Hi Jonas, the discount chains keep asking us for a round robot vacuum that also wipes the floor. It's for people in flats with hard floors and a few thin rugs, who want to set it off, leave for work and not think about it. We'd sell about 60,000 a year. Parts and assembly should stay under €50, dock not included.

It has to go under furniture with 95 mm free, measure no more than 350 mm across the rigid body, and weigh at most 2.5 kg empty so anyone can carry it in one hand. We'll rate it at 14.4 V, 24 W, 1,200 Pa and 1.6 hours a charge. It should travel at 0.25 m/s or more, get into corners, cross 8 mm sills while vacuuming, and stay off the stairs. I want 0.6 L for dust and at least 50 ml for water, emptying without touching the dirt, and no puddle when it's parked. Hair will wind onto whatever turns, so owners must be able to get at it. They must also be able to change the battery with a screwdriver. No finger (IEC 61032 probe) may reach the fan, whatever they've lifted out.

It must use our present dock: 19 V, 1.25 A, two sprung contacts 75 mm apart under the front, and an infrared beacon. It should be full again in four hours. We assemble ourselves and have a tool room. Around us are die casters, moulders, press shops, sheet-metal and machining firms, and suppliers of electronics, springs, textiles, foam and catalogue motors.

The designer's answer:

**What the floor and the sofa demand**

I take 2.19 kg empty, plus 0.15 kg of dust and 0.06 kg of water: 2.40 kg, or 23.5 N. The hardest drive case is both wheels climbing an 8 mm sill. The energy case is 24 W for 1.6 hours, which is 38.4 Wh.

**Fitting dust, air and battery under 95 mm**

1. *The bin drops into the middle from above.* A rear drawer for 0.6 L, in the 57 mm or so between floor and deck, would take about 180 x 58 mm. That is where the fan lies, and the water needs the tail too. The central bin is deep in front and steps up to 51 mm over the fan. The battery lies across the front, and the wheels stand on either side.

2. *It steers by wheel encoders, infrared and touch.* A laser turret about 20 mm high on the 76.5 mm deck would stand at 96.5 mm. It would also sit over the bin and cost more. Five infrared boards see walls and the dock's beacon, and three downward sensors look for edges.

3. *Four 18650 cells lie flat in one layer.* The pack is 136 x 38 x 19.5 mm and gives 14.4 V x 2.9 Ah = 41.8 Wh. Cheaper 2.6 Ah cells of the same size would give 37.4 Wh, 1 Wh too little. With wheels and brushes stalled the motors draw 2 x 1.1 + 2 x 0.4 + 0.85 = 3.85 A. The logic adds 0.6 x 3.3 / 14.4 = 0.14 A before losses, which leaves the 4 A fuse no margin; each stalled brush motor's own 0.12 A resettable fuse then trips, and whether the main fuse holds until then is to be tested.

**Picking up dirt without a roller**

4. *A plain suction mouth and two side brushes.* A roller cleans carpet better, but it adds a geared motor and two bearings for hair to enter. Hard floors and the €50 decide against it. The mouth is 76 x 14 mm; at 5 L/s the air rises through it at 4.7 m/s. The bristles reach 75 mm from the brush's axis, about 43 mm past the bumper, to sweep corners.

5. *A cyclone before the filter.* Air enters the bin through a funnel, circles a drum, rises through the middle tube and the pleated filter, then drops to a bought 12 W blower. Foam seals 4 mm thick are squeezed by 1.3 mm at both ports. Seven bars in the fan duct leave 5.2 mm slots, too narrow for the 5.6 mm probe. They also narrow the air's way there to about 310 mm².

6. *The bin empties through its floor.* A sprung loop on the door snaps over a nose on the bin. The owner pulls a tab and the dirt over the door falls out.

**Getting over sills**

7. *Each wheel hangs on a swing arm.* Fixed wheels would lose grip when the nose rides up. The arm swings 20 degrees and lets the wheel drop 23 mm. Its spring pulls 10.5 N at a 41.5 mm lever, so 10.5 x 41.5 / 66 = 6.6 N presses each wheel down. Both together stay below the body's weight, to keep the arms on their upper stops; the share carried by caster and cloth needs testing.

8. *Brushed motors and three plastic gear stages.* Brushless hub motors would be quieter, but the cost aim rules them out.
   - Need: on the sill each wheel carries 11.8 N at a lever of √(32² − 24²) = 21.2 mm, so 0.25 N m.
   - Motor: 12 V at 586 rad/s means 0.0205 N m/A, or 22.5 mN m at 1.1 A.
   - Reducer: 44/12 x 48/12 x 42/12 = 51.3. The 0.5 N m peak needs about 14 mN m from the motor at 70% efficiency.
   - Teeth: 0.5 N m on the 16.8 mm pitch radius is 30 N. Over 5 mm width at module 0.8, with a form factor near 3, that is about 22 MPa, at peak only.
   - Bearings: the gear overhangs the outer bush by 5.3 mm. At peak torque that bush sees roughly 30 x 16.5 / 11.2 + 11.8 x 5 / 11.2 = about 49 N, or 2 MPa.

   The side brushes share the pinion and first gear. Their ratio is 53.8, for 0.025 N m at 140 rpm.

9. *A bowl round the caster roller.* In an open fork the 20 mm roller would meet an 8 mm sill only 2 mm below its axle, which is too steep to climb. The bowl's side slopes from 3.5 to 10 mm over the floor and hands the sill to the roller. The caster pulls out by hand for cutting off hair.

10. *A floating bumper.* It moves 4 mm on two pegs and can swing about either. Its switches face outward, so a knock on the flank works them too. Ribs on deck and chassis take the blow.

**Water that stays put**

11. *A thin clip-on tank, fed by air.* A wick drips whenever the machine stands, and a water pump has wet parts. A small air pump presses through a duckbill valve, and water leaves by four 1 mm holes over the cloth. With the pump off no air enters, which should hold the water back.

**Wiring that survives the swing arms**

12. The main board lies over the battery with sockets along its edges. Leads run down both sides of the bin well, with slack at the arms. The deck's leads lie in loops, so it is plugged in 80 mm above its seat. A 2.5 x 4 mm silicone hose joins pump and tank port.

**Making**

- *Body, lid, bumper, gear cases, wheels, tank:* injection-moulded ABS, since 60,000 a year carries the moulds. Walls are mostly 1.8 to 2 mm for weight, with 0.7 degrees of draft and 3.5 degrees where steel shuts on steel.
- *Bin, cyclone, dust door, filter cover:* clear ABS, so the dust level shows.
- *Panel and infrared windows:* moulded PC.
- *Gears:* moulded acetal and PA6, which alternate along the wheel train. In the wheel train's larger gears the pin gates sit on the web, away from teeth and running faces.
- *Brush cases, caster fork, latches:* moulded acetal, for sliding and springing.
- *Gear cases' pivot lugs, wheels, brush hubs:* moulded, then drilled.
- *Axles and caster stem:* cold-headed steel, zinc-plated.
- *Charging pads and bumper spring:* stamped and formed.
- *Coil springs:* wound stainless wire.
- *Tyres:* moulded TPE. *Circuit boards:* FR4, etched and reflowed.
- *Seals, felts, cloth, mouth lip:* die-cut. *Tank plug and port seal:* moulded silicone.
- *Bought:* motors, blower, pump, pack, filter, bushes, pins, switches, magnets, screws.

**Assembly and service**

1. Build the wheel and brush gearboxes.
2. Fit pads, floor sensors, pump, loudspeaker and caster to the chassis.
3. Lay in the swing arms, screw down their hoods and hook on the springs.
4. Add brush drives, fan with duct, and main board.
5. Build up the deck with lid, panel, keys and display. Plug it in, lower it and screw it from below.
6. Slide on the shell, then the bumper with its strip.
7. Fit battery, door, brushes, bin and tank.

The battery comes out after two screws, each side brush after one.

**Check against the brief**

- Rigid body up to 350 mm: met, 317 mm front to back over window and cloth.
- Under 95 mm: met, 82 mm at the bumper's crest.
- Up to 2.5 kg: estimated at 2.19 kg as drawn, which leaves 0.31 kg for the larger bin and body; to be weighed.
- 14.4 V: met. 24 W: to be tested; the blower takes half.
- 1.6 hours: not shown. 14.4 x 2.9 / 24 = 1.74 h is only 9% over, if the draw is 24 W and the cells give their full charge; to be timed on a full charge. If it falls short, the pack needs cells above 2.9 Ah. The cheaper cells would stop at 1.56 h.
- 1,200 Pa: the blower's rating; to be tested at the mouth, behind filter and guard losses.
- 0.25 m/s: met, 0.30 m/s at 90 rpm.
- Corners: to be tested.
- Thin rugs: to be tested. Nothing in the model senses a rug or lifts the wet cloth, so how to keep rugs dry has to be worked out.
- 8 mm sills: torque suffices; grip to be tested. With the tank on, a narrow sill can catch its front edge. The brief asks for sills while vacuuming, so that edge needs a ramp, which isn't in the model yet. Until then the manual tells owners with such sills to take the tank off; whether the wheels then pull the tail over is to be tested.
- Stairs: to be tested going forward. Nothing watches behind, so it may reverse only over ground just covered.
- 0.6 L of dust: missed. The room below the cyclone's plate is at most 0.52 L, before funnel and drum take their share. This pays for the low fan. Bin and body must grow into the 33 mm of length and part of the 13 mm of height still free, as the robot must still slip under furniture; how far has to be worked out from the net room, and it adds weight and cost.
- 50 ml of water: met, about 60 ml. No puddle: to be tested.
- Clean emptying: not shown. Beside the funnel the floor lies 4.5 mm below the edge of the door's opening and holds dirt until the bin is tipped. That and hair round the cyclone's tube are to be tested; if dirt stays, the larger bin needs a door that reaches forward beside the funnel.
- Hair: partly met. Caster and brushes come off; the gap behind each drive wheel is hard to reach. A closed disc would bar the way, so each wheel's has nine openings between its ribs, 14 mm long and up to 12 mm wide. Narrow scissors should reach the hair through them from below while the wheel hangs out; the reach is to be tested.
- Battery change: met; two screws free the door, and the pack unplugs below it.
- Finger probe: met, 5.2 mm slots against 5.6 mm. The 6.3 mm peg holes, open with the tank off, lie 65 mm from the blower's case, out of that probe's reach.
- Dock: contacts met at 75 mm; supply met, as 1 A x 16.8 V and 2 W of logic take 18.8 W of its 23.8 W; finding the beacon is to be tested. Four hours: to be tested; 2.9 Ah at 1 A takes 2.9 h plus the taper.
- €50: not costed; parts and assembly have to be priced with the larger bin and body. Brushed motors, shared gears, no roller and no turret serve it.

One further point is open: sharing gears leaves one acetal-on-acetal mesh in each brush drive, which may wear sooner. An endurance run has to show whether one of the two must be PA6.

The model below still lacks the larger bin and body and the ramp on the tank's front edge. They hold up its release, as all of them alter moulds.

design.py (build123d, millimetres) builds the pieces and their assembly, and ends with product, the parts list, where each made piece names the folder of its shop programs. Its other words: bodies: what moves as one, the first standing still; joins: how the copies of a body hold; joints: a tree, each at 0 in the pose drawn; stops: copies that meet at the end of a range; couples: gears, screws, belts and cables; followers: pushed along until they touch; rolls: how it runs on the floor; springs: their two ends; cables: drawn only; order: each copy with the way it comes from, and how far; show: about six seconds of the product at work; along: threaded on before the wire is fixed; bends: pressed aside as the other moves; limbs: a latch, tab or flap that bends as part of its piece; yearly: how many are made in a year; spec: the ratings, loads, sizes and flows of such a product; drives: what moves each axis; tools: tool points with their payload. Part 1 of 4:

FILE: design.py
"""Round robot vacuum and mop with a top-loading cyclone bin. It drives toward +y; the origin lies on the floor under the axle."""
import math

from build123d import *


# Moulding and fastening
WALL, THIN = 2, 1.8
DRAFT, LEAST_DRAFT, SHUT_OFF = 0.7, 0.6, 3.5  # the last where steel shuts on steel
COVE, SMALL_COVE, ROUND = 0.9, 0.6, 2.7  # radii inside a corner between walls, at ribs and rims, and outside
PLAY, PIN_GRIP = 0.2, 0.03
PILOT, CLEAR, BOSS = 2.35, 3.2, 6  # for 2.9 tapping screws
PILOT_S, CLEAR_S, BOSS_S = 1.8, 2.5, 4.8  # for 2.2 tapping screws
SIDES = (1, -1)  # right, left

# Heights over the floor
BELLY_Z, NOSE_Z = 10, 19.5
FLOOR_Z, SEAM_Z, DECK_Z, RIM_Z, CREST_Z = 15, 26, 76.5, 79, 82
STEP_Z, FLANGE_Z = 72.3, 74.5

# Chassis
BODY_R, SHELL_END_Y, RIM_WALL = 156.5, -3, 4
END_WALL_X = 151  # at the seam: the inner edge of the end walls of shell and bumper
SIDE_R, NOSE_R, NOSE_Y, NOSE_WALL_Z = 148.4, 147, 73, 40
BELLY = [(95, -61.5, 4), (95, 50, 4), (86, 58, 4), (86, 72, 4), (75, 76, 4), (75, 84, 4), (48, 112, 4), (33, 118, 4), (33, 150)]
BELLY_LEAN, RAMP_R, RAMP_SLOPE = 12, 126, 0.5  # the ramp under the nose rides up on a sill
SKID_X, SKID_W, SKID = 60, 2.4, [(-27, BELLY_Z), (-45, 3, 8), (-51, 3, 8), (-61, BELLY_Z)]  # catch the tail when the tank is off
GROOVE_Z, GROOVE_DEPTH = (19, 24), 1.2
DECK_POSTS, SHELL_POSTS = [(24.5, 122.5), (79.5, 64.5)], [(140, -46), (52, -138)]
POST_D, POST_BORE, POST_Z = 10.4, 7.2, 62
MOUTH_X, MOUTH_Y, MOUTH_Z = 38, (7, 21), 5  # 5 l/s rise through it at 4.7 m/s
FUNNEL_WALL, SKIRT_RAMP_Y = 3.5, (15, 24)  # the tyres meet a sill before the skirt does
THROAT_X, THROAT_Z, INLET = 20, 31, (32, 12)
INLET_Y = sum(MOUTH_Y) / 2
LIP = (76, 1.5, 9.4)  # length, thickness, height
BATTERY, BATTERY_Y, BATTERY_ROOF = (136, 38, 19.5), 59, 32  # four 18650 cells
DOOR_SCREW, DOOR_BOSS, LEAD_HOLE = (77, 47), (7.6, 3.2), (-64.2, 71.5)
PAD, PAD_AT, PAD_T, PAD_LEG = (14, 16), (37.5, 100), 0.4, (6, 3)
PAD_UPRIGHT = WALL + PAD_LEG[1] + (0.75 * math.pi - 2) * PAD_T  # a leg before it is folded
CLIFF, CLIFF_LUG = (20, 8, 8), (14.2, 5.5, 1.5)
CLIFFS = [(0, 133, FLOOR_Z + WALL), (110, 52, FLOOR_Z + WALL), (-110, 52, FLOOR_Z + WALL)]
SPEAKER_AT, SPEAKER_Z, SOUND_HOLES = (117, -53), FLOOR_Z + WALL + 1, [(0, 1), (3.5, 6), (6.9, 12)]  # rings of holes: radius, count
PUMP_AT, PUMP_D, PUMP_L = (-74, -69, 39), 14, 36

# Side shell
SHELL_WALL, SLIDE_ANGLE = 2.3, -45  # the way that the right slide of its mould draws
GRILLE_ANGLE, GRILLE_LENGTH, GRILLE_Z, SLOTS, SLOT_PITCH, SLOT_HEIGHT = -60, 68, 33.2, 6, 6.15, 3
WINDOW_ANGLE, WINDOW, WINDOW_Z, WINDOW_CORNER = -37, (31, 18), 41, 6
FOAM, FOAM_R, FOAM_Z = (72, 38, 3), 154.1, 29.5

# Bumper
BUMPER_R, BUMPER_Y, BUMPER_WALL, BUMPER_FLANGE_R = 157.5, 2, 2.4, 140
BUMPER_TRAVEL = 4
BAND_Z, BAND_Y, BAND_DEPTH, BAND_PROUD = (35.5, 63), 24, 1.1, 0.5
APERTURE, APERTURE_R = (16, 14, 49), 156.8  # width, height, z
MULLIONS = (1.8, 4, 1.8)  # seen from its sensor each is 4 wide
STRIP_Z = 17
STRIP_SCREWS, STRIP_SCREW_R = [14, 33, 49, 66, 114, 131, 147, 166], 153.6  # each at a divider of the strip's groove
GUIDE_AT, GUIDE_D, GUIDE_PLAY = (64, 121), 7, (0.1, 0.4)  # play of the slot: at rest, and pushed home
KNOCK_STOPS = (36.4, 80.5)  # angles, on deck and chassis
LEAF_Y, LEAF_T, LEAF_H, LEAF_MID, LEAF_WING, LEAF_BEND, LEAF_SCREW_Y, LEAF_TAB = 148.2, 0.3, 8, 20, 31, 6, 143, (8, 3)

# Deck, panel and controls
DECK_R, DECK_Y, DECK_TAIL_Y = 135, -2, -128
STEP_R = 144
SEAT, SEAT_LUG, SEAT_DEPTH = (15.6, 10.6), (20, 16), 0.8
MAGNET, MAGNET_AT = (12, 7, 2), (33.3, -125)
PANEL_Y, PANEL_T, DIAL_R = 80, 2.8, 42
PANEL_PEG = (85, 95)
KEY_Y, START_D, ARC_KEY_R, ARC_KEY_W, ARC_KEY_SPAN, ARC_KEY_PITCH, KEY_Z = 82, 20, 27.5, 7, 33, 38, 80.3
KEY_ANGLES = [-90 + k * ARC_KEY_PITCH for k in (-1, 0, 1)]
SLIDER_AT, SLIDER, SLIDER_Z = (51.5, 47), (25, 12.6), 73.5
TACT_H, TACT_TRAVEL, KEY_PLAY, SLIDE_TRAVEL, SLIDE_PINS = 9.5, 0.25, 0.4, 4, (-4.7, 0, 4.7)
CLOCK_Y, CLOCK = 111, (32, 15)

# Lid
LID_R, LID_Y, LID_Z, LID_T, LID_OPEN = 142, 79, 77.2, 3, 66
LID_RANGE = 100
HINGE_Y, HINGE_Z, HINGE_PIN = 94, 71.6, (4, 20)
HINGE_HUB_R, SPOKE_LOW = 4.3, -2.6
NECK_X, NECK_W, NECK_R = 50, 10, (15.9, 24.3)
NECK_ROOT_Y = LID_Y - HINGE_Y - 0.5  # a gooseneck meets the lid over its whole depth, up to the lid's edge
HINGE_RING, CHEEK = (4, 2.5), NECK_W / 2 + 1.8  # an O-ring, squeezed by 28%, on each side of a gooseneck: 0.15 N m in all
CLAMP_SCREW, CLAMP_T = (9.7, 6.2), 3  # from the neck's middle and from the hinge

# Bin
BIN = [(91, -112, 29), (91, 22, 5), (65, 22, 4), (56, 33, 5)]
BIN_Z, BIN_SEAM_Z, SHELF_Z, SHELF_Y, WELL_GAP, BIN_LIFT = 15, 70, 51, -56, 0.6, 65
HANDLE_OUT, HANDLE_IN = [(79, -8, 16), (46, 21, 16)], [(67, -12, 3), (39, 6.5, 3)]
HANDLE_AXIS, HANDLE_Z, HANDLE_LUG_X = (-37.2, 71.6), (67, 76.2), 73
RECESS_Y, RECESS_Z = -42, 65
COVER_AXIS, KNUCKLE_X, COVER_TAB = (-106.2, 74.3), (48, 64), (13, 62, -30)
LEDGE_Z, FILTER_Z, FILTER, FILTER_Y = 72, 60.6, (158, 40, 9), -69.5
OUTLET, OUTLET_Y = (52, 7.5), -95.2
GASKET_T, GASKET_W, SQUEEZE = 4, 4, 1.3  # soft skinned polyurethane foam, about 5 kPa when squeezed
FILTER_GASKET, FILTER_SEAT_Z = 3, FILTER_Z - 2
SHAFT_Z, TENT_Z = SHELF_Z + THIN + GASKET_T - SQUEEZE, THROAT_Z + GASKET_T - SQUEEZE
BIN_PIN = (2, 24)
CATCH_W, CATCH_Y = 17, -40
CATCH_FOOT, CATCH_SEAT_Z = (-1.25, 2.75), RECESS_Z - 3.3
CATCH_STEM, CATCH_ROOT_Z, CATCH_LIP_Z, CATCH_BEND = 0.95, 64.5, DECK_Z - THIN, 8
TONGUE_Z = 66.5
CORNER_BOSS, TAB_RIM, DISH = (75, 12), 1.4, 0.4
GRIP_LEDGE = (70, 1.5)
DUST_OPENING, DUST_OPENING_Y, DUST_RIM_Z = (168, 41), -28.5, 24.8
DOOR_AXIS, DOOR_KNUCKLE_X, DOOR_KNUCKLE_D, DOOR_RANGE = (-1.6, 17.2), (64, 82), 4.4, 96
DOOR_SEAT_Z = BIN_Z + THIN + GASKET_T - SQUEEZE
LOOP, LOOP_Y, LOOP_TAB, LOOP_BEND, LUG_Z, LUG_BITE = (22, 10, THIN), -55.9, (-60, 41), 4.5, 33, 1  # the door's catch: width, window, thickness
CYCLONE_AT, CYCLONE_R, FINDER_R, FINDER_Z, CYCLONE_PEG = (-42, -10), 34, 12, 33, (70, -60)
TOOL_X, TOOL_Y, TOOL_W, TOOL_Z, TOOL_BRISTLE = (-32, 51), -11, 13, (68, 76), 17
BLADE = (4.4, 9, 0.3)

# Loudspeaker
SPEAKER_D = 20  # outside diameter
SPEAKER_H = 4  # depth over all
SPEAKER_RIM = 1.6  # width of the gasket on the rim
SPEAKER_RIM_H = 0.5  # gasket thickness
SPEAKER_TRAY = 2  # basket depth, rim to floor
SPEAKER_FLOOR = 14.6  # diameter of the basket's floor
SPEAKER_CUP = 10  # magnet cup diameter
SPEAKER_VENT = 1.6  # vents in the floor

# Fan, on three grommets
RUBBER_GROMMET_HOLE = 8  # hole in the panel
RUBBER_GROMMET_T = 1.5  # panel thickness
RUBBER_GROMMET_BORE = 5  # bore, for the fan's post
RUBBER_GROMMET_OD = 12  # flange diameter
RUBBER_GROMMET_F = 1.8  # flange thickness, each side
RUBBER_GROMMET_H = 5.1  # height over all
RUBBER_GROMMET_SKIN = 0  # skin that closes the bore at the outer face, 0 if open
FAN_Y, FAN_R, FAN_Z, FAN_EYE = -100, 35, (19.5, 41), 26
FAN_LUGS, FAN_LUG_R, FAN_LUG_Z = (30, 150, 300), 41.5, 28
FAN_POST_Z = FAN_LUG_Z - RUBBER_GROMMET_F, FAN_LUG_Z + RUBBER_GROMMET_T + RUBBER_GROMMET_F
DUCT, DUCT_Z = (62, 38), SHELF_Z - GASKET_T + SQUEEZE
GUARD_SLOTS, GUARD_BAR = 8, (1.5, 3)  # too narrow for the 5.6 mm finger probe of IEC 61032

# Tank
TANK_Y, TANK_Z, CLOTH_Y, CLOTH_T = -65, 2, -100, 2.8
PULL_TAB = 12  # of the fill plug
CHAMBER, CHAMBER_Y, CHAMBER_CORNER = (150, 46), -115, 20  # 60 ml
PORT_AT, FILL_AT, TANK_PEG, DRIPS, DRIP_Y = (-44, -111), (52, -108), (100, -90), (-54, -20, 20, 54), -118
VALVE, VALVE_SEAT = (6.4, 0.8, 4, 6), 4.8  # duckbill: flange, its thickness, body, length; its seat under the tank's top
LATCH_ANGLE, LATCH_W = -35.3, 19.5
LATCH_TRAVEL, HOOK_R, HOOK_W, LATCH_SEAT_R = 2.6, 138, 9, 133
LATCH_SPRING, HOOK_Z = (5.4, 0.55, 26.5), FLOOR_Z + WALL + 0.2
WELD_BEAD, WELD_TROUGH = (0.6, 0.45), (1.7, 0.09)  # width, and height or depth
TAPE, TAPE_AT, EDGE_TAPE_W = (50, 16, 0.4), (36, -133), 12

# Gears: module and teeth
FINE, COARSE, PINION, FIRST, SECOND, FINAL = 0.5, 0.8, 12, 44, 48, 42
SHIFT, BACKLASH, FACE, GEAR_GAP, GEAR_PIN = 0.3, 0.08, 3, 0.5, 2
GATE_D, GATE_R, GATE_SINK = 1.2, (6, 7.9), 0.6  # a pad on the web takes the gate, clear of the running faces; its radius on compound and final gears
MOTOR_D, MOTOR_SCREWS, MOTOR_BOSS, MOTOR_SHAFT = 24.4, 17, 6, (2, 8)  # 370 and 300 size cans

# Wheel modules
WHEEL_D, WHEEL_W, TRACK, RIM_D, WHEEL_BORE = 64, 16, 222, 56, 4.4
AXLE_Z, AXLE_D, AXLE_L, AXLE_HEAD = WHEEL_D / 2, 5, 29.8, (8, 1.2)
AXLE_SEAT = (4.5, 9.3)  # for the wheel; its knurl passes gear and bushes untouched
CASE_X, CASE_DEPTH, CASE_R, LINE = 120.5, 15, (20.5, 14), 16
SECOND_U = COARSE * (PINION + FINAL) / 2
FIRST_U = SECOND_U + FINE * (PINION + SECOND) / 2
MOTOR_U = FIRST_U + FINE * (PINION + FIRST) / 2
PIN_FLOOR = 0.4
CASE_SCREWS = [(29.5, 13.2), (29.5, -13.2), (-21.5, 0)]
WHEEL_MOTOR_L, BUSH, BUSH_Z = 30.8, (9, 5), (-7, 9.2)
PIVOT_Y, PIVOT_Z, PIVOT_PIN, PIVOT_LUG_R, PIVOT_X, DROP = 66, 24, (4, 28), 4.2, (103.3, 123.2), 20
PIVOT_BORE = 4.1
HOOD_X, HOOD_Y, HOOD_Z, HOOD_LOW = (98.5, 127.6, 142.1), (-37, 68), 67.5, (-29, 6, 55.5)
HOOD_SCREWS = [(133, -33), (106, -41), (94.8, 66)]
EYE_AT, EYE_R, ANCHOR_Y, WHEEL_SPRING = (48, 65.5), 3.5, -19.5, (5.5, 0.7, 46)  # spring: outside, wire, free length inside its hooks
SPRING_X = CASE_X + CASE_DEPTH + THIN / 2
STOP_Y, STOP_D = 42, 5
TYRE_KEYS, LEAD_FORKS = 6, (19, -30)
SWITCH, SWITCH_HOLES, SWITCH_HINGE = (12.8, 6.5, 5.8), 6.5, (-5.4, 5.3)  # 13 x 6 microswitch
LIFT_SWITCH_AT = (91.5, 37.4, 20.3)
BUMP_ANGLE, BUMP_R, BUMP_Z = 41, 139, 62  # the switches look outward, so a knock on the flank works them as well as one ahead
FIN_R, FIN_SPAN = 147.5, (1, 5.8)
ENCODER_MAGNET = (16, 2.5)  # reaches past the Hall switch

# Side brushes
BRUSH_AT, BRUSH_LINE, BRUSH_BOX_R, BRUSH_DEPTH = (92, 88), 53, 15.5, 12.8
BRUSH_REACH, BRUSH_POSE = 75, 12
BRUSH_GEARS_U = [FINE * (PINION + SECOND) / 2 + k * FINE * (PINION + FIRST) / 2 for k in range(3)]
BRUSH_SCREWS_U = (-19, BRUSH_GEARS_U[2] + 19)
BRUSH_MOTOR_L, BRUSH_SHAFT, BRUSH_SQUARE, HUB_Z, HUB_R, HUB_RIM_Z = 12.3, 7.4, 5, (3.7, 14), 14.5, 5.5
TUFT_D, TUFT_Z, TUFT_RAKE, TUFT_ROOT = 3, 8.1, 18, 8  # where a tuft leaves the hub, its slope down, and its length in the hub
TUFT_HOLE, SQUARE_L, HUB_SCREW_Z = 3.1, 6.5, 5.7

# Caster
CASTER_Y, TRAIL, ROLLER, ROLLER_PLAY, ROLLER_PIN = 106, 6.5, (20, 12), 0.5, (3, 18)
FORK_R, FORK_FOOT, FORK_RIM_Z, FORK_Z, FORK_GAP = 19, (8.6, 3.5), 15, 27.5, 0.7  # foot: radius and height of the bowl's flat bottom
FORK_ROOF_Z = ROLLER[0] + 1.2
STEM_D, STEM_TIP_Z, NECK_D, NECK_Z = 5, 40.4, 4.2, (36.3, 38)
SOCKET_D, FINGER_Z, FINGER, FINGER_BITE = 9, 30.5, (2.4, 1.25), 0.3  # two fingers, width at the root and thickness, snap into the stem's neck

# Boards
BOARD_T, SMALL_BOARD_T = 1.6, 1.2
MAIN_BOARD, MAIN_BOARD_AT = [(60, -30, 2), (60, 24, 2), (30, 31, 2)], (0, 68, 39)
MAIN_HOLES = [(42, -24), (-42, -24), (42, 7), (-42, 7)]
SIDE_SOCKETS_Y, FRONT_SOCKETS_X = (48, 62, 73, 82), (-24, -11, 7, 23)  # along the main board's edges
MAIN_SOCKET, DISPLAY_SOCKET, SENSOR_SOCKET, ENCODER_SOCKET = (0, 44), (0, 66), (7, 0), (16, 0)
MOTOR_TAB_HOLE, SLIDE_PIN_HOLE = 1.8, 1.4
DISPLAY_BOARD = [(-38, 41, 2), (68, 41, 2), (68, 63, 2), (38, 63, 2), (38, 84, 2), (30, 92, 2), (30, 112, 2), (18, 120, 2),
                 (-18, 120, 2), (-30, 112, 2), (-30, 92, 2), (-38, 84, 2)]
DISPLAY_Z, DISPLAY_HOLES = 63, [(-33, 72), (33, 72), (-24, 104), (24, 104), (63, 58.5), (-28, 46), (30, 46)]
SENSOR_U, SENSOR_W, SENSOR_PINS, SENSOR_PIN_D = (-4, 25), 19, [(0, 5.6), (0, -5.6)], 1.5
SENSOR_R, FRONT_SENSORS, FRONT_SENSOR_Z, REAR_SENSOR_Z = 127, (43, 90, 137), 53, 37
OPTICS_V, SHADE_U, SHADE_H, SHADE_WALL, SHADE_TAIL, SHADE_SLIT = 4.2, 10.4, 7.4, 1.2, 1.6, (2.8, 6.6)  # emitter and receiver stand either side of the hood's dividing wall
ENCODER_BOARD, ENCODER_HOLE, MOTOR_TABS = [(-12, -12, 10), (8, -12, 4), (13, -7, 2), (20, -7, 2), (20, 7, 2), (13, 7, 2), (8, 12, 4), (-12, 12, 10)], 7, 18

CUT, KEEP = Mode.SUBTRACT, Mode.INTERSECT


# Outlines and drafted features

def polar(r, angle, centre=(0, 0)):
    return centre[0] + r * math.cos(math.radians(angle)), centre[1] + r * math.sin(math.radians(angle))


def swung(point, angle, centre=(0, 0)):
    """A point turned about a centre."""
    x, y = point[0] - centre[0], point[1] - centre[1]
    return polar(math.hypot(x, y), math.degrees(math.atan2(y, x)) + angle, centre)


def both(points):
    """Places on the right, and their twins on the left."""
    return [(side * x, y) for side in SIDES for x, y in points]


def pair(*solids):
    """Features on the right, and their twins on the left."""
    return [*solids, *(solid.mirror(Plane.YZ) for solid in solids)]


def outline(corners):
    """A face through corners (x, y) or (x, y, radius)."""
    with BuildSketch() as sketch:
        add(Face(Wire.make_polygon([c[:2] for c in corners])))
        for radius in {c[2] for c in corners if c[2:] and c[2]}:
            spots = [Vector(c[:2]) for c in corners if c[2:] and c[2] == radius]
            fillet([v for v in sketch.vertices() if any((Vector(v) - s).length < 1e-4 for s in spots)], radius)
    return sketch.face()


def symmetric(half):
    return [*half, *((-x, *rest) for x, *rest in reversed(half))]


def rect(x0, x1, y0, y1, radius=0):
    return outline([(x0, y0, radius), (x1, y0, radius), (x1, y1, radius), (x0, y1, radius)])


def plate(size, at=(0, 0), radius=0, grow=0):
    """A rectangle by its size and middle."""
    x, y = size[0] / 2 + grow, size[1] / 2 + grow
    return rect(at[0] - x, at[0] + x, at[1] - y, at[1] + y, radius)


def disc(radius, at=(0, 0)):
    return Face(Wire.make_circle(radius, Plane(origin=(*at, 0))))


def segment(radius, y0, y1, at=(0, 0)):
    """The part of a disc between two values of y."""
    return (disc(radius, at) & rect(-400, 400, y0, y1)).face()


def joined(*faces):
    return faces[0].fuse(*faces[1:]).clean().face()


def grown(face, by):
    return Face(face.outer_wire().offset_2d(by, Kind.INTERSECTION))


def belt(a, ra, b, rb):
    """The outline round two circles."""
    way = math.degrees(math.atan2(b[1] - a[1], b[0] - a[0]))
    spread = math.degrees(math.acos((ra - rb) / math.dist(a, b)))
    p, q, r, s = polar(ra, way + spread, a), polar(ra, way - spread, a), polar(rb, way - spread, b), polar(rb, way + spread, b)
    return Face(Wire([Edge.make_three_point_arc(p, polar(ra, way + 180, a), q), Edge.make_line(q, r),
                      Edge.make_three_point_arc(r, polar(rb, way, b), s), Edge.make_line(s, p)]))


def slab(face, z0, z1, lean=DRAFT):
    """The face extruded from z0 to z1; its sides draw in by lean degrees on the way."""
    solid = Solid.extrude(Pos(0, 0, z0) * face, (0, 0, z1 - z0))
    if not lean:
        return solid
    sides = [f for f in solid.faces() if abs(f.normal_at().Z) < 0.5]
    return solid.draft(sides, Plane((0, 0, z0), z_dir=(0, 0, math.copysign(1, z1 - z0))), lean)


def spun(profile, at=(0, 0)):
    """A profile of (r, z) corners revolved about an upright axis."""
    return Pos(*at) * Solid.revolve(Plane.XZ * outline(profile), 360, Axis.Z)


def peg(at, d, z0, z1, lean=DRAFT):
    """A round boss or core pin, d across at z0."""
    return spun([(0, z0), (d / 2, z0), (d / 2 - abs(z1 - z0) * math.tan(math.radians(lean)), z1), (0, z1)], at)


def pilots(places, d, z0, z1, lean=LEAST_DRAFT):
    """Core pins, d across under a lead-in at z0."""
    way, tip = math.copysign(0.4, z1 - z0), d / 2 - abs(z1 - z0) * math.tan(math.radians(lean))
    return [spun([(0, z0), (d / 2 + 0.3, z0), (d / 2, z0 + way), (tip, z1), (0, z1)], at) for at in places]


def seat(d, z0, z1, land=0):
    """A bore on the axis that grips. If it has a land, only that is straight, behind a long lead-in."""
    if not land:
        return pilots([(0, 0)], d, z0, z1, 0)[0]
    return spun([(0, z0), (d / 2 + 0.15, z0), (d / 2, z1 - math.copysign(land, z1 - z0)), (d / 2, z1), (0, z1)])


def level(shape, z):
    """The edges that lie at a height."""
    return ShapeList(edge for edge in shape.edges() if all(abs((edge @ t).Z - z) < 1e-4 for t in (0, 0.4, 1)))


def eased(solid, z, radius=COVE):
    """The solid with its edges at a height rounded: as a room that is cut, it leaves no notch."""
    return solid.fillet(radius, level(solid, z))


def roots(shape, z, way):
    """The inside corners where walls stand on a floor at that height (way 1) or hang from a roof (way -1)."""
    floors = [face for face in shape.faces().filter_by(Plane.XY) if abs(face.center().Z - z) < 1e-4 and face.normal_at().Z * way > 0]
    walls = {edge: face for face in shape.faces() if (face.center().Z - z) * way > 0.01 for edge in face.edges()}
    return [edge for floor in floors for edge in floor.edges() if edge in walls and abs(walls[edge].normal_at(edge @ 0.5).Z) < 0.5]


def rooted(solid, z, radius=COVE):
    """A wall, rib or boss with a fillet round its root, which lies at that height."""
    way = math.copysign(1, solid.center().Z - z)
    floor = slab(plate((4 * BODY_R, 4 * BODY_R)), z, z - way, 0)
    joint = solid + floor
    return (joint.fillet(radius, roots(joint, z, way)) - floor).solid()


def along_x(solid):
    """A feature drawn as (y, z) and extruded along x."""
    return Plane.YZ * solid


def facing(angle):
    """The upright plane that looks outward at that angle from +x."""
    return Plane((0, 0, 0), x_dir=polar(1, angle + 90), z_dir=polar(1, angle))


def tapered(low, z0, high, z1):
    return Solid.make_loft([Pos(0, 0, z0) * low.outer_wire(), Pos(0, 0, z1) * high.outer_wire()], ruled=True)


def teeth(module, count):
    """A 20 degree involute gear with a tooth on +x. Pinions are shifted out, wheels in."""
    shift, pitch, slope = SHIFT if count == PINION else -SHIFT, module * count / 2, math.radians(20)
    base, root, tip = pitch * math.cos(slope), pitch + module * (shift - 1.25), pitch + module * (shift + 1)
    involute = lambda r: math.tan(a := math.acos(min(base / r, 1))) - a
    half = lambda r: math.degrees((module * (math.pi / 2 + 2 * shift * math.tan(slope)) - BACKLASH / 2) / (2 * pitch) + involute(pitch) - involute(r))
    flank, edges = [root, (max(root, base) + tip) / 2, tip], []
    for k in range(count):
        middle, step = k * 360 / count, 360 / count
        rise, fall = [polar(r, middle - half(r)) for r in flank], [polar(r, middle + half(r)) for r in flank[::-1]]
        edges += [Edge.make_three_point_arc(*rise), Edge.make_line(rise[-1], fall[0]), Edge.make_three_point_arc(*fall),
                  Edge.make_line(fall[-1], polar(root, middle + step - half(root)))]
    return Face(Wire(edges))


def meshed(output, *wheels):
    """The turn of each gear in a row along +x, from the output to the motor's pinion, so that teeth stand in gaps."""
    turns = [output]
    for count in wheels:
        turns.append(180 + (180 - turns[-1] * count) / PINION)
    return turns


def bin_outline(grow=0):
    return grown(outline(symmetric(BIN)), grow) if grow else outline(symmetric(BIN))


def tub(grow, top, edge, step):
    """The bin's shape, deep in front and shallow over the fan, grown all round. Its lower edges and the corner of its step have the radii given."""
    with BuildPart() as body:
        add(slab(bin_outline(grow + (top - BIN_SEAM_Z) * math.tan(math.radians(DRAFT))), top, BIN_Z - grow))
        add(eased(slab(rect(-120, 120, -140, SHELF_Y - grow), SHELF_Z - grow, 0, -DRAFT), SHELF_Z - grow, step), mode=CUT)
        flanks = [e for e in body.edges().filter_by(GeomType.LINE) if e.center().Z < SHELF_Z - grow - 1 and abs(e.center().Y - SHELF_Y + grow) < 1 and abs((e % 0).Z) > 0.9]
        fillet(flanks + level(body.part, BIN_Z - grow), edge)
    return body.solid()


def deck_outline(grow=0):
    lugs = [plate(SEAT_LUG, at, 2 + grow, grow) for at in both([MAGNET_AT])]
    return joined(segment(DECK_R + grow, DECK_TAIL_Y - grow, 200, (0, DECK_Y)), *lugs)


def brush_screws(side):
    return [polar(u, 90 + side * BRUSH_LINE, (side * BRUSH_AT[0], BRUSH_AT[1])) for u in BRUSH_SCREWS_U]


def clamp_screws():
    return both([(NECK_X + side * CLAMP_SCREW[0], HINGE_Y + end * CLAMP_SCREW[1]) for side in SIDES for end in SIDES])


def switch_screws():
    return both([swung((BUMP_R, side * SWITCH_HOLES / 2), BUMP_ANGLE) for side in SIDES])


def sensor_post(z0, z1):
    """A boss on +x from z0 to z1, with two wings whose pins aim an infrared board."""
    way = math.copysign(1, z1 - z0)
    with BuildPart() as post:
        add([peg((SENSOR_R, 0), BOSS_S + 0.6, z0, z1), slab(plate((2.4, 14), (SENSOR_R, 0), 1), z0, z1, LEAST_DRAFT)])
        add([peg((SENSOR_R + u, v), SENSOR_PIN_D, z1, z1 + way * 2.6, 2) for u, v in SENSOR_PINS])
    return post.solid()


def knock_stops(radius, width, z0, z1, lean=0):
    """Ribs that the bumper's inner face, of that radius, lands on at the end of its travel."""
    reach = slab(disc(radius, (0, BUMPER_Y - BUMPER_TRAVEL)), z0, z1, lean)
    rib = slab(rect(STEP_R - 1, BUMPER_R, -width / 2, width / 2), z0, z1, lean)
    return pair(*(((Rot(0, 0, angle) * rib) & reach).solid() for angle in KNOCK_STOPS))


def cliff_places():
    """Each cliff sensor's frame, turned so that its lug lies inboard."""
    return [Pos(x, y, z) * Rot(0, 0, 180 * (x > 0)) for x, y, z in CLIFFS]


def main_screws():
    return [(x, y + MAIN_BOARD_AT[1]) for x, y in MAIN_HOLES]


def fan_screws():
    return [polar(FAN_LUG_R, angle, (0, FAN_Y)) for angle in FAN_LUGS]


def strip_screws():
    return [polar(STRIP_SCREW_R, angle) for angle in STRIP_SCREWS]


def key_places():
    return [(0, KEY_Y), *(polar(ARC_KEY_R, angle, (0, KEY_Y)) for angle in KEY_ANGLES)]


def arc_key_outline(grow=0):
    """An arc key about the middle of the start key, pointing along +x."""
    with BuildSketch() as key:
        Circle(ARC_KEY_R + ARC_KEY_W / 2)
        Circle(ARC_KEY_R - ARC_KEY_W / 2, mode=CUT)
        add(outline([(0, 0), polar(60, -ARC_KEY_SPAN / 2), polar(60, ARC_KEY_SPAN / 2)]), mode=KEEP)
        fillet(key.vertices(), 2)
    return grown(key.face(), grow) if grow else key.face()


def groove(radius):
    """The shallow channel in the glossy lower edge."""
    low, high = GROOVE_Z
    return spun([(radius - GROOVE_DEPTH, low + 0.8), (radius + 1, low - 0.6), (radius + 1, high + 0.6), (radius - GROOVE_DEPTH, high - 0.8)])


# Body

def chassis_outline():
    return joined(segment(BODY_R - 0.2, -200, SHELL_END_Y), segment(SIDE_R, SHELL_END_Y, NOSE_Y), segment(NOSE_R, NOSE_Y, 200))


def nose_ramp(inset=0):
    """What lies under the cone at the belly's front."""
    z = BELLY_Z + inset * math.hypot(1, RAMP_SLOPE)
    return spun([(RAMP_R - 10, 0), (RAMP_R + 40, 0), (RAMP_R + 40, z + 40 * RAMP_SLOPE), (RAMP_R - 10, z - 10 * RAMP_SLOPE)])


def pan():
    """The chassis as one solid: flat under the tank, raised under the bumper, with a belly under bin and battery."""
    belly = lambda top: slab(outline(symmetric(BELLY)), BELLY_Z, top, -BELLY_LEAN)
    with BuildPart() as body:
        add(slab(chassis_outline(), SEAM_Z, FLOOR_Z, 2))
        add(slab(rect(-200, 200, NOSE_Y, 200), NOSE_Z, 0, -2), mode=CUT)
        add(belly(NOSE_Z) - nose_ramp())
        fillet(roots(body.part, NOSE_Z, -1), COVE)
        add(rooted(belly(FLOOR_Z), FLOOR_Z) & slab(rect(-200, 200, -200, NOSE_Y - 1), FLOOR_Z, 0, 2))
    return body.solid()


def pan_room():
    """What is hollow in it: behind the axle, between the wheels, under the bumper, and in the belly."""
    floor, nose, belly = FLOOR_Z + WALL, NOSE_Z + WALL, BELLY_Z + WALL
    bays = [(segment(BODY_R - RIM_WALL, -200, SHELL_END_Y - WALL), floor), (segment(SIDE_R - WALL, -50, NOSE_Y - WALL), floor),
            (segment(NOSE_R - WALL, NOSE_Y - 20, 200), nose)]
    with BuildPart() as room:
        add([eased(slab(plan.fillet_2d(1.5, plan.vertices()), SEAM_Z, z, 2), z, SMALL_COVE) for plan, z in bays])
        add(eased((slab(grown(outline(symmetric(BELLY)), -0.8 * WALL), belly, nose, -BELLY_LEAN) - nose_ramp(WALL)).solid(), belly))
    return room.solid()


def hood_outline(grow=0):
    (inner, middle, outer), (rear, front) = HOOD_X, HOOD_Y
    return (rect(inner - grow, middle + grow, rear - grow, front + grow, 3.5 + grow),
            rect(middle - 10, outer + grow, HOOD_LOW[0] - grow, HOOD_LOW[1] + 10, 3.5 + grow))


def stem_bore():
    return STEM_D / 2 + 0.08


def caster_well():
    """The room of fork and stem."""
    well, bore, crest, top = FORK_R + FORK_GAP, stem_bore(), STEM_D / 2 - FINGER_BITE, NECK_Z[1]
    with BuildPart() as room:
        add(spun([(0, BELLY_Z), (well, BELLY_Z), (well - 0.3, FORK_Z, 1), (bore + 0.4, FORK_Z), (bore, FORK_Z + 0.4), (bore, top), (0, top)]))
        barb = spun([(bore + 0.1, top - 2.05), (crest, top - 0.8), (crest, top - 0.5), (bore + 0.1, top + 0.07)])
        add(barb & slab(plate((SOCKET_D, FINGER[0])), FINGER_Z, top, 0), mode=CUT)
    return room.solid()


def between_fingers(reach):
    """A wedge across the caster's socket, whose sides are those of both fingers."""
    return slab(plate((4 * SOCKET_D, FINGER[0])), FINGER_Z, NECK_Z[1], SHUT_OFF) & slab(plate((2 * reach, SOCKET_D)), NECK_Z[1], FINGER_Z, -LEAST_DRAFT)


def finger_slits():
    """They part a tapered finger from each side of the caster's socket, and thin it."""
    half = FINGER[0] / 2 + 0.65
    return pair((slab(rect(1.5, SOCKET_D, -half, half), FINGER_Z, NECK_Z[1], -LEAST_DRAFT) - between_fingers(stem_bore() + FINGER[1])).solid())

def make_chassis():
    """Carries every module."""
    belly, floor, nose = BELLY_Z + WALL, FLOOR_Z + WALL, NOSE_Z + WALL
    posts = [(at, BELLY_Z) for at in both(DECK_POSTS)] + [(at, FLOOR_Z) for at in both(SHELL_POSTS)]
    rear_sensors = both([polar(SENSOR_R, WINDOW_ANGLE)])
    brush_bosses = [at for side in SIDES for at in brush_screws(side)]
    battery = (0, BATTERY_Y)
    with BuildPart() as chassis:
        add(pan())
        add(pan_room(), mode=CUT)
        add(groove(BODY_R - 0.35) & slab(rect(-200, 200, -200, SHELL_END_Y - 4), 0, 30, 0), mode=CUT)
        add(spun([(BODY_R - 2.4, FLOOR_Z), (BODY_R + 0.6, FLOOR_Z), (BODY_R + 0.6, FLOOR_Z + 4.2)]), mode=CUT)  # bevelled lower edge
        # Tongue for the side shell, and the wall behind the bumper
        add(slab((disc(BODY_R - SHELL_WALL - PLAY) - disc(BODY_R - RIM_WALL) - rect(-200, 200, SHELL_END_Y - 5, 200)).face(), SEAM_Z, SEAM_Z + 2.5, 0))
        add(slab((disc(NOSE_R) - disc(NOSE_R - WALL) - rect(-200, 200, -200, NOSE_Y + 6)).face(), SEAM_Z, NOSE_WALL_Z))
        add([stop - slab(disc(NOSE_R - 1), 0, SEAM_Z, 0) for stop in knock_stops(BUMPER_R - 3.8, 2.8, SEAM_Z, NOSE_Z, 1.3)])
        skid = along_x(slab(outline(SKID), 0, 100, 0)) & slab(plate((SKID_W, 200), (SKID_X, 0)), BELLY_Z, 0, 1)
        add(pair(skid.solid()))
        # Suction funnel, its skirt and the slot for the lip
        add(tapered(rect(-MOUTH_X - 0.5, MOUTH_X + 0.5, MOUTH_Y[0] - FUNNEL_WALL, MOUTH_Y[1] + FUNNEL_WALL, 4), belly,
                    rect(-THROAT_X - 0.5, THROAT_X + 0.5, MOUTH_Y[0] - FUNNEL_WALL + 0.5, MOUTH_Y[1] + FUNNEL_WALL - 0.5, 4), THROAT_Z))
        fillet(roots(chassis.part, belly, 1), COVE)
        skirt = outline([(0, BELLY_Z), (0, MOUTH_Z), (SKIRT_RAMP_Y[0], MOUTH_Z), (SKIRT_RAMP_Y[1], BELLY_Z)])
        add(slab(rect(-MOUTH_X - 2.5, MOUTH_X + 2.5, MOUTH_Y[0] - 5.5, 40, 2), BELLY_Z, MOUTH_Z, 2) & along_x(slab(skirt, -100, 100, 0)))
        mouth = rect(-MOUTH_X, MOUTH_X, *MOUTH_Y, 2)
        add([tapered(mouth, BELLY_Z, rect(-THROAT_X, THROAT_X, MOUTH_Y[0] + 0.5, MOUTH_Y[1] - 0.5, 2), THROAT_Z - WALL), slab(mouth, BELLY_Z, 4, -2),
             slab(plate(INLET, (0, INLET_Y), 2), THROAT_Z, THROAT_Z - 3, 0),
             slab(plate((LIP[0], LIP[1] - 0.3), (0, MOUTH_Y[0] - 2.75)), BELLY_Z - 0.2, 4, -LEAST_DRAFT)], mode=CUT)
        # Battery box with the rebate for its door
        add([slab(plate(BATTERY[:2], battery, 3, 2.8), belly, BATTERY_ROOF + WALL), slab(plate(BATTERY[:2], battery, 3, 4.3), belly, belly + WALL, 0),
             *pair(slab(plate((14, 14), DOOR_SCREW, 4), belly, BELLY_Z + DOOR_BOSS[1] + 1.6))])
        add([peg(at, BOSS_S + 0.4, belly, belly + 8.5) for at in both([DOOR_SCREW])])
        add([eased(slab(plate(BATTERY[:2], battery, 1.5, 0.8), belly, BATTERY_ROOF), BATTERY_ROOF), Pos(*battery) * slab(door_outline(PLAY), BELLY_Z, belly, 0),
             slab(plate((8, 2), (0, BATTERY_Y + door_outline(PLAY).bounding_box().max.Y), 0.8), BELLY_Z, belly, 0),  # clears the door's gate
             slab(plate((8, 12), LEAD_HOLE, 1.5), BATTERY_ROOF - 1, BATTERY_ROOF + WALL, 0),
             *pair(peg(DOOR_SCREW, DOOR_BOSS[0] + 2 * PLAY, BELLY_Z, BELLY_Z + DOOR_BOSS[1])),
             *pilots(both([DOOR_SCREW]), PILOT_S, BELLY_Z + DOOR_BOSS[1], belly + 7)], mode=CUT)
        # Caster well, whose wall backs the fork in a knock, and the ribbed socket with its two snap fingers
        well, roof, top = FORK_R + FORK_GAP, FORK_Z + WALL, NECK_Z[1]
        add(spun([(0, belly), (well + WALL, belly), (well + WALL - 0.3, roof, 3), (SOCKET_D / 2, roof), (SOCKET_D / 2 - 0.15, top), (0, top)], (0, CASTER_Y)))
        gusset = spun([(0, roof), (well - 1, roof), (SOCKET_D / 2 - 0.5, top - 1), (0, top - 1)])
        add([Pos(0, CASTER_Y) * Rot(0, 0, angle) * (slab(rect(1, well, -0.7, 0.7), roof, top) & gusset).solid() for angle in (50, 130, 230, 310)])
        add([Pos(0, CASTER_Y) * solid for solid in (caster_well(), *finger_slits())], mode=CUT)
        # Coamings round the wheels, and the cradles of the pivot pins
        coaming = outline([(HOOD_X[0], HOOD_Y[0], 3), (HOOD_X[1], HOOD_Y[0], 3), (HOOD_X[1], HOOD_LOW[0]), (HOOD_X[2], HOOD_LOW[0], 3),
                           (HOOD_X[2], 30), (HOOD_X[0], 30)])
        pin = (PIVOT_X[0] + PIVOT_X[1] - PIVOT_PIN[1]) / 2, (PIVOT_X[0] + PIVOT_X[1] + PIVOT_PIN[1]) / 2
        add(pair(rooted(slab(coaming, floor, SEAM_Z), floor), slab(rect(pin[0] - 2, PIVOT_X[0] - PLAY, PIVOT_Y - 4, PIVOT_Y + 4), floor, SEAM_Z),
                 slab(rect(PIVOT_X[1] + PLAY, pin[1] + 2, PIVOT_Y - 4, PIVOT_Y + 4), floor, SEAM_Z)))
        opening = outline([(HOOD_X[0] + WALL, HOOD_Y[0] + WALL, 1), (HOOD_X[1] - WALL, HOOD_Y[0] + WALL, 1), (HOOD_X[1] - WALL, HOOD_LOW[0] + WALL),
                           (HOOD_X[2] - WALL, HOOD_LOW[0] + WALL, 1), (HOOD_X[2] - WALL, 38),
                           (HOOD_X[2] - 2 * WALL, 44), (CASE_X - 1, 44, 1), (CASE_X - 1, 36.5), (HOOD_X[0] + WALL, 36.5, 1)])
        add(pair(slab(opening, FLOOR_Z, SEAM_Z + 1, -DRAFT),
                 slab(plate((PIVOT_PIN[1] + 0.3, PIVOT_PIN[0]), (sum(pin) / 2, PIVOT_Y)), PIVOT_Z - PIVOT_PIN[0] / 2, SEAM_Z + 1, -DRAFT),
                 slab(plate((PIVOT_PIN[1] + 0.3, PIVOT_PIN[0] - 1.6), (sum(pin) / 2, PIVOT_Y)), floor, SEAM_Z, -DRAFT)), mode=CUT)
        # Pockets for the cliff sensors, lift switches and loudspeaker; saddles for the pump
        lift, seat = LIFT_SWITCH_AT[:2], LIFT_SWITCH_AT[2] - 1.5
        x, y, z = CLIFFS[0]
        pedestal = [slab(plate(CLIFF[:2], (x, y), 1, THIN + 0.1), belly, z), peg((x + CLIFF_LUG[0], y), BOSS_S + 0.2, belly, z),
                    peg((0, LEAF_SCREW_Y), BOSS_S + 1.1, belly, nose)]
        add([(part - nose_ramp(1) - Pos(0, CASTER_Y) * caster_well()).solid() for part in pedestal])
        add([*(slab(plate(CLIFF[:2], (x, y), 1, THIN), z, z + 4) for x, y, z in CLIFFS),
             *pair(slab(plate((SWITCH[2], SWITCH[0]), lift, 1, THIN), belly, seat + 3)), peg(SPEAKER_AT, SPEAKER_D + 3.4, floor, SPEAKER_Z + 2.5),
             *(slab(plate((2, PUMP_D + 4), (PUMP_AT[0] + side * 10, PUMP_AT[1])), floor, PUMP_AT[2] + 2) for side in SIDES)])
        add([*(slab(plate(CLIFF[:2], (x, y), 0, 0.1), z, z + 6, -DRAFT) for x, y, z in CLIFFS),
             *(slab(plate(CLIFF[:2], (x, y), 1, -1.2), z, BELLY_Z, -DRAFT) for x, y, z in CLIFFS),
             *pair(slab(plate((SWITCH[2], SWITCH[0]), lift, 0, 0.08), seat, seat + 3, 0),
                   slab(plate((3, SWITCH[0] + 3), (lift[0], lift[1] - 1.5)), belly, seat + 3, -DRAFT)),
             peg(SPEAKER_AT, SPEAKER_D + 0.3, SPEAKER_Z, SPEAKER_Z + 3, 0), peg(SPEAKER_AT, SPEAKER_D - 2 * SPEAKER_RIM, floor, SPEAKER_Z, 0),
             *(peg(polar(r, 360 * k / count, SPEAKER_AT), 2.3, FLOOR_Z, floor, 0) for r, count in SOUND_HOLES for k in range(count)),
             along_x(peg(PUMP_AT[1:], PUMP_D + 0.06, PUMP_AT[0] - 12, PUMP_AT[0] + 12, 0)),
             slab(plate((24, PUMP_D + 0.06), PUMP_AT[:2]), PUMP_AT[2], PUMP_AT[2] + 3, 0)], mode=CUT)
        add([place * peg((CLIFF_LUG[0], 0), BOSS_S, 0, CLIFF_LUG[1]) for place in cliff_places()])
        add([place * pilots([(CLIFF_LUG[0], 0)], PILOT_S, CLIFF_LUG[1], -0.4)[0] for place in cliff_places()], mode=CUT)
        # Posts of the body screws, tied to the rim at the rear; bosses, the bumper's guide pegs and the air nipple
        add([Rot(0, 0, math.degrees(math.atan2(y, x))) * slab(rect(math.hypot(x, y), BODY_R - RIM_WALL + 1, -3.8, 3.8), floor, SEAM_Z + 2.5) for x, y in both(SHELL_POSTS)])
        add([*(peg(at, POST_D, z + WALL, POST_Z + 1.5) for at, z in posts), *(peg(at, BOSS, floor, SEAM_Z) for at in both(HOOD_SCREWS)),
             *(peg(at, BOSS, nose, nose + BRUSH_DEPTH - WALL) for at in brush_bosses), *(peg(at, BOSS_S, BATTERY_ROOF + WALL, MAIN_BOARD_AT[2]) for at in main_screws()),
             *pair(Rot(0, 0, WINDOW_ANGLE) * sensor_post(floor, REAR_SENSOR_Z)), peg((0, LEAF_SCREW_Y), BOSS_S + 0.8, nose, NOSE_WALL_Z),
             *(spun([(0, floor), (3.9, floor), (3.8, FAN_POST_Z[0]), (2.5, FAN_POST_Z[0]), (2.44, FAN_POST_Z[1]), (0, FAN_POST_Z[1])], at) for at in fan_screws()),
             *(peg(at, GUIDE_D, NOSE_Z, STRIP_Z + 0.1, 0) for at in both([GUIDE_AT])),
             spun([(0, floor), (1.75, floor), (1.7, floor + 5), (1.5, floor + 6), (0, floor + 6)], PORT_AT), peg(PORT_AT, 4.4, FLOOR_Z, FLOOR_Z - 3.4, 2)])
        add([*(spun([(0, z), (POST_BORE / 2, z), (POST_BORE / 2 - 0.62, POST_Z - WALL), (CLEAR / 2, POST_Z - WALL), (CLEAR / 2, POST_Z),
                     (BOSS / 2, POST_Z), (BOSS / 2 + 0.3, POST_Z + 1.5), (0, POST_Z + 1.5)], at) for at, z in posts),
             *pilots(both(HOOD_SCREWS), PILOT, SEAM_Z, floor), *pilots(brush_bosses, PILOT, nose + BRUSH_DEPTH - WALL, nose),
             *pilots(main_screws(), PILOT_S, MAIN_BOARD_AT[2], BATTERY_ROOF + 1.2), *pilots(rear_sensors, PILOT_S, REAR_SENSOR_Z, floor + 3),
             *pilots([(0, LEAF_SCREW_Y)], PILOT_S, NOSE_WALL_Z, nose + 1), *pilots(fan_screws(), PILOT_S, FAN_POST_Z[1], floor + 3),
             *(peg(at, GUIDE_D - 2 * WALL, nose, NOSE_Z - 0.4, 2) for at in both([GUIDE_AT])), peg(PORT_AT, 1.4, BELLY_Z, floor + 6, 0)], mode=CUT)
        # Openings for the brush shafts, pad legs, tank pegs and latch hooks
        add(pair(peg(BRUSH_AT, 11.6, NOSE_Z, nose, 0), peg(TANK_PEG, 6.3, FLOOR_Z, floor, 0),
                 *(slab(plate((PAD_LEG[0] + 0.4, 1.6), (PAD_AT[0], PAD_AT[1] + side * (PAD[1] / 2 + 0.8))), BELLY_Z, belly, 0) for side in SIDES),
                 Rot(0, 0, LATCH_ANGLE) * slab(rect(HOOK_R - LATCH_TRAVEL - 0.4, HOOK_R + 2.4, -HOOK_W / 2 - 0.4, HOOK_W / 2 + 0.4), FLOOR_Z, floor, 0)), mode=CUT)
    return chassis.part


def door_outline(grow=0):
    ears = [plate((12, 10), (x, y - BATTERY_Y), 3 + grow, grow) for x, y in both([(DOOR_SCREW[0] - 1, DOOR_SCREW[1])])]
    return joined(plate(BATTERY[:2], (0, 0), 2 + grow, 2.2 + grow), *ears)


def make_battery_door():
    """Flush with the belly."""
    with BuildPart() as door:
        add(slab(door_outline(), 0, WALL, 0))
        add([slab(plate((132, 1.4), (0, side * 10)), WALL, WALL + 0.4, 0) for side in SIDES])  # ribs that press on the pack
        screws = both([(DOOR_SCREW[0], DOOR_SCREW[1] - BATTERY_Y)])
        add([peg(at, DOOR_BOSS[0], WALL, DOOR_BOSS[1]) for at in screws])
        add([spun([(0, 0), (2.3, 0), (2.3, THIN), (CLEAR_S / 2, THIN), (CLEAR_S / 2, DOOR_BOSS[1]), (0, DOOR_BOSS[1])], at) for at in screws], mode=CUT)
    return door.part


def make_lip():
    """Rubber blade behind the suction mouth."""
    with BuildPart() as lip:
        with BuildSketch():
            RectangleRounded(LIP[0], LIP[2], 0.5)
        extrude(amount=LIP[1])
    return lip.part


def make_charging_pad(folded=True):
    """Its two legs pass through slots in the floor and are folded over."""
    inner, top, bend = PAD[1] / 2 + PAD_T, WALL + PAD_T, 2 * PAD_T
    leg = ([(inner + PAD_T, top, bend), (inner - PAD_LEG[1], top), (inner - PAD_LEG[1], WALL), (inner, WALL, PAD_T)] if folded else
           [(inner + PAD_T, PAD_UPRIGHT), (inner, PAD_UPRIGHT)])
    with BuildPart() as pad:
        with BuildSketch(Plane.YZ):
            add(outline([(inner + PAD_T, -PAD_T, bend), *leg, (inner, 0, PAD_T), (-inner, 0, PAD_T), *((-y, *rest) for y, *rest in reversed(leg)),
                         (-inner - PAD_T, -PAD_T, bend)]))
        extrude(amount=PAD_LEG[0] / 2, both=True)
        add(slab(plate((PAD[0], PAD[1] - 2), radius=1), -PAD_T, 0, 0))
    return pad.part


def shell_wall(z, inset=0):
    """The radius of the side shell at a height."""
    return BODY_R - inset - (z - SEAM_Z) * math.tan(math.radians(DRAFT))


def wall_opening(angle, size, z, radius, grow=0):
    """An opening of the right wall, as the mould's slide sees it."""
    half = math.asin(size[0] / 2 / BODY_R)
    first, last = (BODY_R * math.sin(math.radians(angle - SLIDE_ANGLE) + side * half) for side in SIDES)
    return plate((first - last, size[1]), ((first + last) / 2, z), radius + grow, grow)


def through_wall(face, lean=LEAST_DRAFT):
    return facing(SLIDE_ANGLE) * slab(face, 134, 158, -lean)


def window_opening(grow=0):
    return through_wall(wall_opening(WINDOW_ANGLE, WINDOW, WINDOW_Z, WINDOW_CORNER, grow - 0.2))


def shell_skin(outer, inner):
    """A layer that follows the shell's wall, between two depths under its face."""
    return spun([(shell_wall(z, depth), z) for z, depth in ((SEAM_Z, outer), (RIM_Z, outer), (RIM_Z, inner), (SEAM_Z, inner))])


def between_ends(top):
    """The room between the two end walls of shell or bumper, whose inner edges lean."""
    reach = END_WALL_X - (top - SEAM_Z) * math.tan(math.radians(SHUT_OFF))
    return Plane.XZ * slab(outline(symmetric([(END_WALL_X, SEAM_Z), (reach, top)])), -200, 200, 0)


def make_side_shell():
    crest = [(shell_wall(SEAM_Z), SEAM_Z), (shell_wall(RIM_Z), RIM_Z, 1.2), (149.5, RIM_Z, 2), (146, FLANGE_Z + 0.6, 2), (141, FLANGE_Z)]
    under = [(144.5, STEP_Z), (147.4, STEP_Z + 0.7), (150.5, RIM_Z - 2.2), (shell_wall(RIM_Z - 2.2, SHELL_WALL), RIM_Z - 2.2), (BODY_R - SHELL_WALL, SEAM_Z)]
    with BuildPart() as shell:
        add(spun([*crest, (124, FLANGE_Z), (124, STEP_Z), *under]))
        add(slab(deck_outline(0.3), STEP_Z - 1, RIM_Z, 0), mode=CUT)
        # End walls toward the bumper, and the screw bosses
        ends = spun([(146, SEAM_Z), (shell_wall(SEAM_Z, 1), SEAM_Z), (shell_wall(RIM_Z - 1, 1), RIM_Z - 1), (149.8, RIM_Z - 1), (146, FLANGE_Z - 1)])
        add((ends - between_ends(RIM_Z)) & tapered(rect(-200, 200, SHELL_END_Y - 2.6, SHELL_END_Y), RIM_Z, rect(-200, 200, SHELL_END_Y - 1.5, SHELL_END_Y), SEAM_Z))
        add(slab(rect(-200, 200, SHELL_END_Y, 200), SEAM_Z, 90, -LEAST_DRAFT), mode=CUT)
        add([peg(at, BOSS + 0.2, FLANGE_Z, POST_Z) for at in both(SHELL_POSTS)])
        add([peg(at, BOSS + 0.2, FLANGE_Z, RIM_Z - 2, 0) & spun([(148, FLANGE_Z), (154, FLANGE_Z), (154, RIM_Z - 2), (149.5, RIM_Z - 2)]) for at in both(SHELL_POSTS)])
        add(pilots(both(SHELL_POSTS), PILOT, POST_Z, FLANGE_Z - 1), mode=CUT)
        # Exhaust grilles: bevelled slots with a rib in the middle
        rows = [GRILLE_Z + k * SLOT_PITCH for k in range(SLOTS)]
        rib = through_wall(wall_opening(GRILLE_ANGLE, (3, 60), 50, 0), -LEAST_DRAFT) & shell_skin(1, 4)
        slots = [through_wall(wall_opening(GRILLE_ANGLE, (GRILLE_LENGTH - 2, SLOT_HEIGHT), z, SLOT_HEIGHT / 2 - 0.2, -0.1)) & shell_skin(-1, 3) for z in rows]
        bevels = [through_wall(wall_opening(GRILLE_ANGLE, (GRILLE_LENGTH - 1, SLOT_HEIGHT), z, SLOT_HEIGHT / 2 - 0.2, 0.7)) & shell_skin(-1, 0.6) for z in rows]
        add(pair(*((slot - rib).solid() for slot in slots), window_opening()), mode=CUT)
        add(pair(*(bevel.solid() for bevel in bevels)), mode=CUT)
    return shell.part


def make_right_window():
    """Infrared window in front of a dock receiver. It is built facing +x, the way that it leaves its mould."""
    with BuildPart() as window:
        add(Rot(0, 0, -SLIDE_ANGLE) * (window_opening(-0.05) & shell_skin(0.8, SHELL_WALL)).solid())
        add(Rot(0, 0, -SLIDE_ANGLE) * (window_opening(2.5) & shell_skin(SHELL_WALL, SHELL_WALL + 1.2)).solid())  # bonding flange
    return window.part


def make_left_window():
    with BuildPart() as window:
        add(mirror(make_right_window(), Plane.XZ, mode=Mode.PRIVATE))
    return window.part


def make_exhaust_foam():
    """A flat strip, bent to the wall behind a grille."""
    span = math.degrees(FOAM[0] / FOAM_R)
    with BuildPart() as foam:
        with BuildSketch(Plane.XZ):
            add(rect(FOAM_R - FOAM[2], FOAM_R, 0, FOAM[1]))
        revolve(axis=Axis.Z, revolution_arc=span)
    return foam.part


def bumper_wall(z, inset=0):
    return BUMPER_R - inset - (z - SEAM_Z) * math.tan(math.radians(DRAFT))


def bumper_skin(outer, inner):
    return spun([(bumper_wall(z, depth), z) for z, depth in ((SEAM_Z, outer), (CREST_Z, outer), (CREST_Z, inner), (SEAM_Z, inner))])


def band_sector(grow=0):
    """The window's extent round the rim, with rounded corners and a tab at each end."""
    low, high = BAND_Z[0] - grow, BAND_Z[1] + grow
    middle = (low + high) / 2
    side = outline([(BAND_Y - grow, low, 3), (200, low), (200, high), (BAND_Y - grow, high, 3), (BAND_Y - grow, middle + 3 + grow), (BAND_Y - 3 - grow, middle + 3 + grow),
                    (BAND_Y - 3 - grow, middle - 3 - grow), (BAND_Y - grow, middle - 3 - grow)])
    return along_x(slab(side, -200, 200, 0))


def apertures():
    """The openings behind the bumper's window."""
    width, height, z = APERTURE
    halves = [plate(((width - bar) / 2, height), (side * (width + bar) / 4 - polar(APERTURE_R, angle)[0], z), 1.5)
              for angle, bar in zip(FRONT_SENSORS, MULLIONS) for side in SIDES]
    starts = [polar(APERTURE_R, angle)[1] - 14 for angle in FRONT_SENSORS for _ in SIDES]
    return [facing(90) * slab(half, start, start + 28, -LEAST_DRAFT) for half, start in zip(halves, starts)]


def make_bumper():
    """Built about its own middle, which stands BUMPER_Y ahead of the body's."""
    top = [(bumper_wall(SEAM_Z), SEAM_Z), (bumper_wall(CREST_Z - 1.2), CREST_Z - 1.2, 1.2), (150, CREST_Z, 1), (147, FLANGE_Z, 1)]
    under = [(148.6, STEP_Z + PLAY), (151.5, CREST_Z - 2.5), (bumper_wall(CREST_Z - 3, BUMPER_WALL), CREST_Z - 3), (BUMPER_R - BUMPER_WALL, SEAM_Z)]
    with BuildPart() as bumper:
        add(spun([*top, (BUMPER_FLANGE_R, FLANGE_Z), (BUMPER_FLANGE_R, STEP_Z + PLAY), *under]))
        ends = spun([(146, SEAM_Z), (bumper_wall(SEAM_Z, 1), SEAM_Z), (bumper_wall(CREST_Z - 2, 1), CREST_Z - 2), (150.3, CREST_Z - 2), (146, FLANGE_Z - 1)])
        add((ends - between_ends(CREST_Z)) & tapered(rect(-200, 200, 0, 3.4), CREST_Z, rect(-200, 200, 0, 2.7), SEAM_Z))
        add(slab(rect(-200, 200, -200, 0), SEAM_Z, 90, -LEAST_DRAFT), mode=CUT)
        add(pair(slab(outline([(BUMPER_R - 2.4, -1), (BUMPER_R + 1, -1), (BUMPER_R + 1, 3.6)]), SEAM_Z, CREST_Z, -DRAFT)), mode=CUT)  # bevelled ends
        add(along_x(slab(outline([(-1, CREST_Z - 1.8), (5, CREST_Z + 0.6), (-1, CREST_Z + 0.6)]), -200, 200, 0)), mode=CUT)  # where the crest runs out
        # Fins that press the switches, and ribs that take the strip's screws
        room = spun([(145, SEAM_Z), (bumper_wall(SEAM_Z, 1), SEAM_Z), (bumper_wall(CREST_Z - 2, 1), CREST_Z - 2), (150.5, CREST_Z - 2), (148, FLANGE_Z - 1),
                     (145, FLANGE_Z - 1)])
        middle = -sum(FIN_SPAN) / 2
        tee = joined(rect(FIN_R, FIN_R + THIN, -FIN_SPAN[1], -FIN_SPAN[0]), rect(FIN_R + 1, 160, middle - 0.55, middle + 0.55))
        rib = Pos(0, -BUMPER_Y) * Rot(0, 0, BUMP_ANGLE) * slab(tee, BUMP_Z - 1, CREST_Z - 2, -LEAST_DRAFT) & room
        boss = slab(belt((STRIP_SCREW_R, 0), BOSS_S / 2 - 0.2, (BUMPER_R, 0), BOSS_S / 2 - 0.6), SEAM_Z, CREST_Z, -LEAST_DRAFT) & room
        add([*pair(rib.solid()), *(Rot(0, 0, angle) * boss.solid() for angle in STRIP_SCREWS)])
        add(pilots(strip_screws(), PILOT_S, SEAM_Z, SEAM_Z + 9), mode=CUT)
        # Bed of the window, and the apertures behind it
        add(band_sector(0.15) & bumper_skin(-1, BAND_DEPTH), mode=CUT)
        add(apertures(), mode=CUT)
    return bumper.part


def make_bumper_window():
    """Its long edges are bevelled toward the bed."""
    low, high = BAND_Z
    with BuildPart() as window:
        add(spun([(bumper_wall(z, depth), z) for z, depth in ((low, -BAND_PROUD), (high, -BAND_PROUD), (high - 0.12, BAND_DEPTH), (low + 0.12, BAND_DEPTH))]))
        add(band_sector(), mode=KEEP)
    return window.part
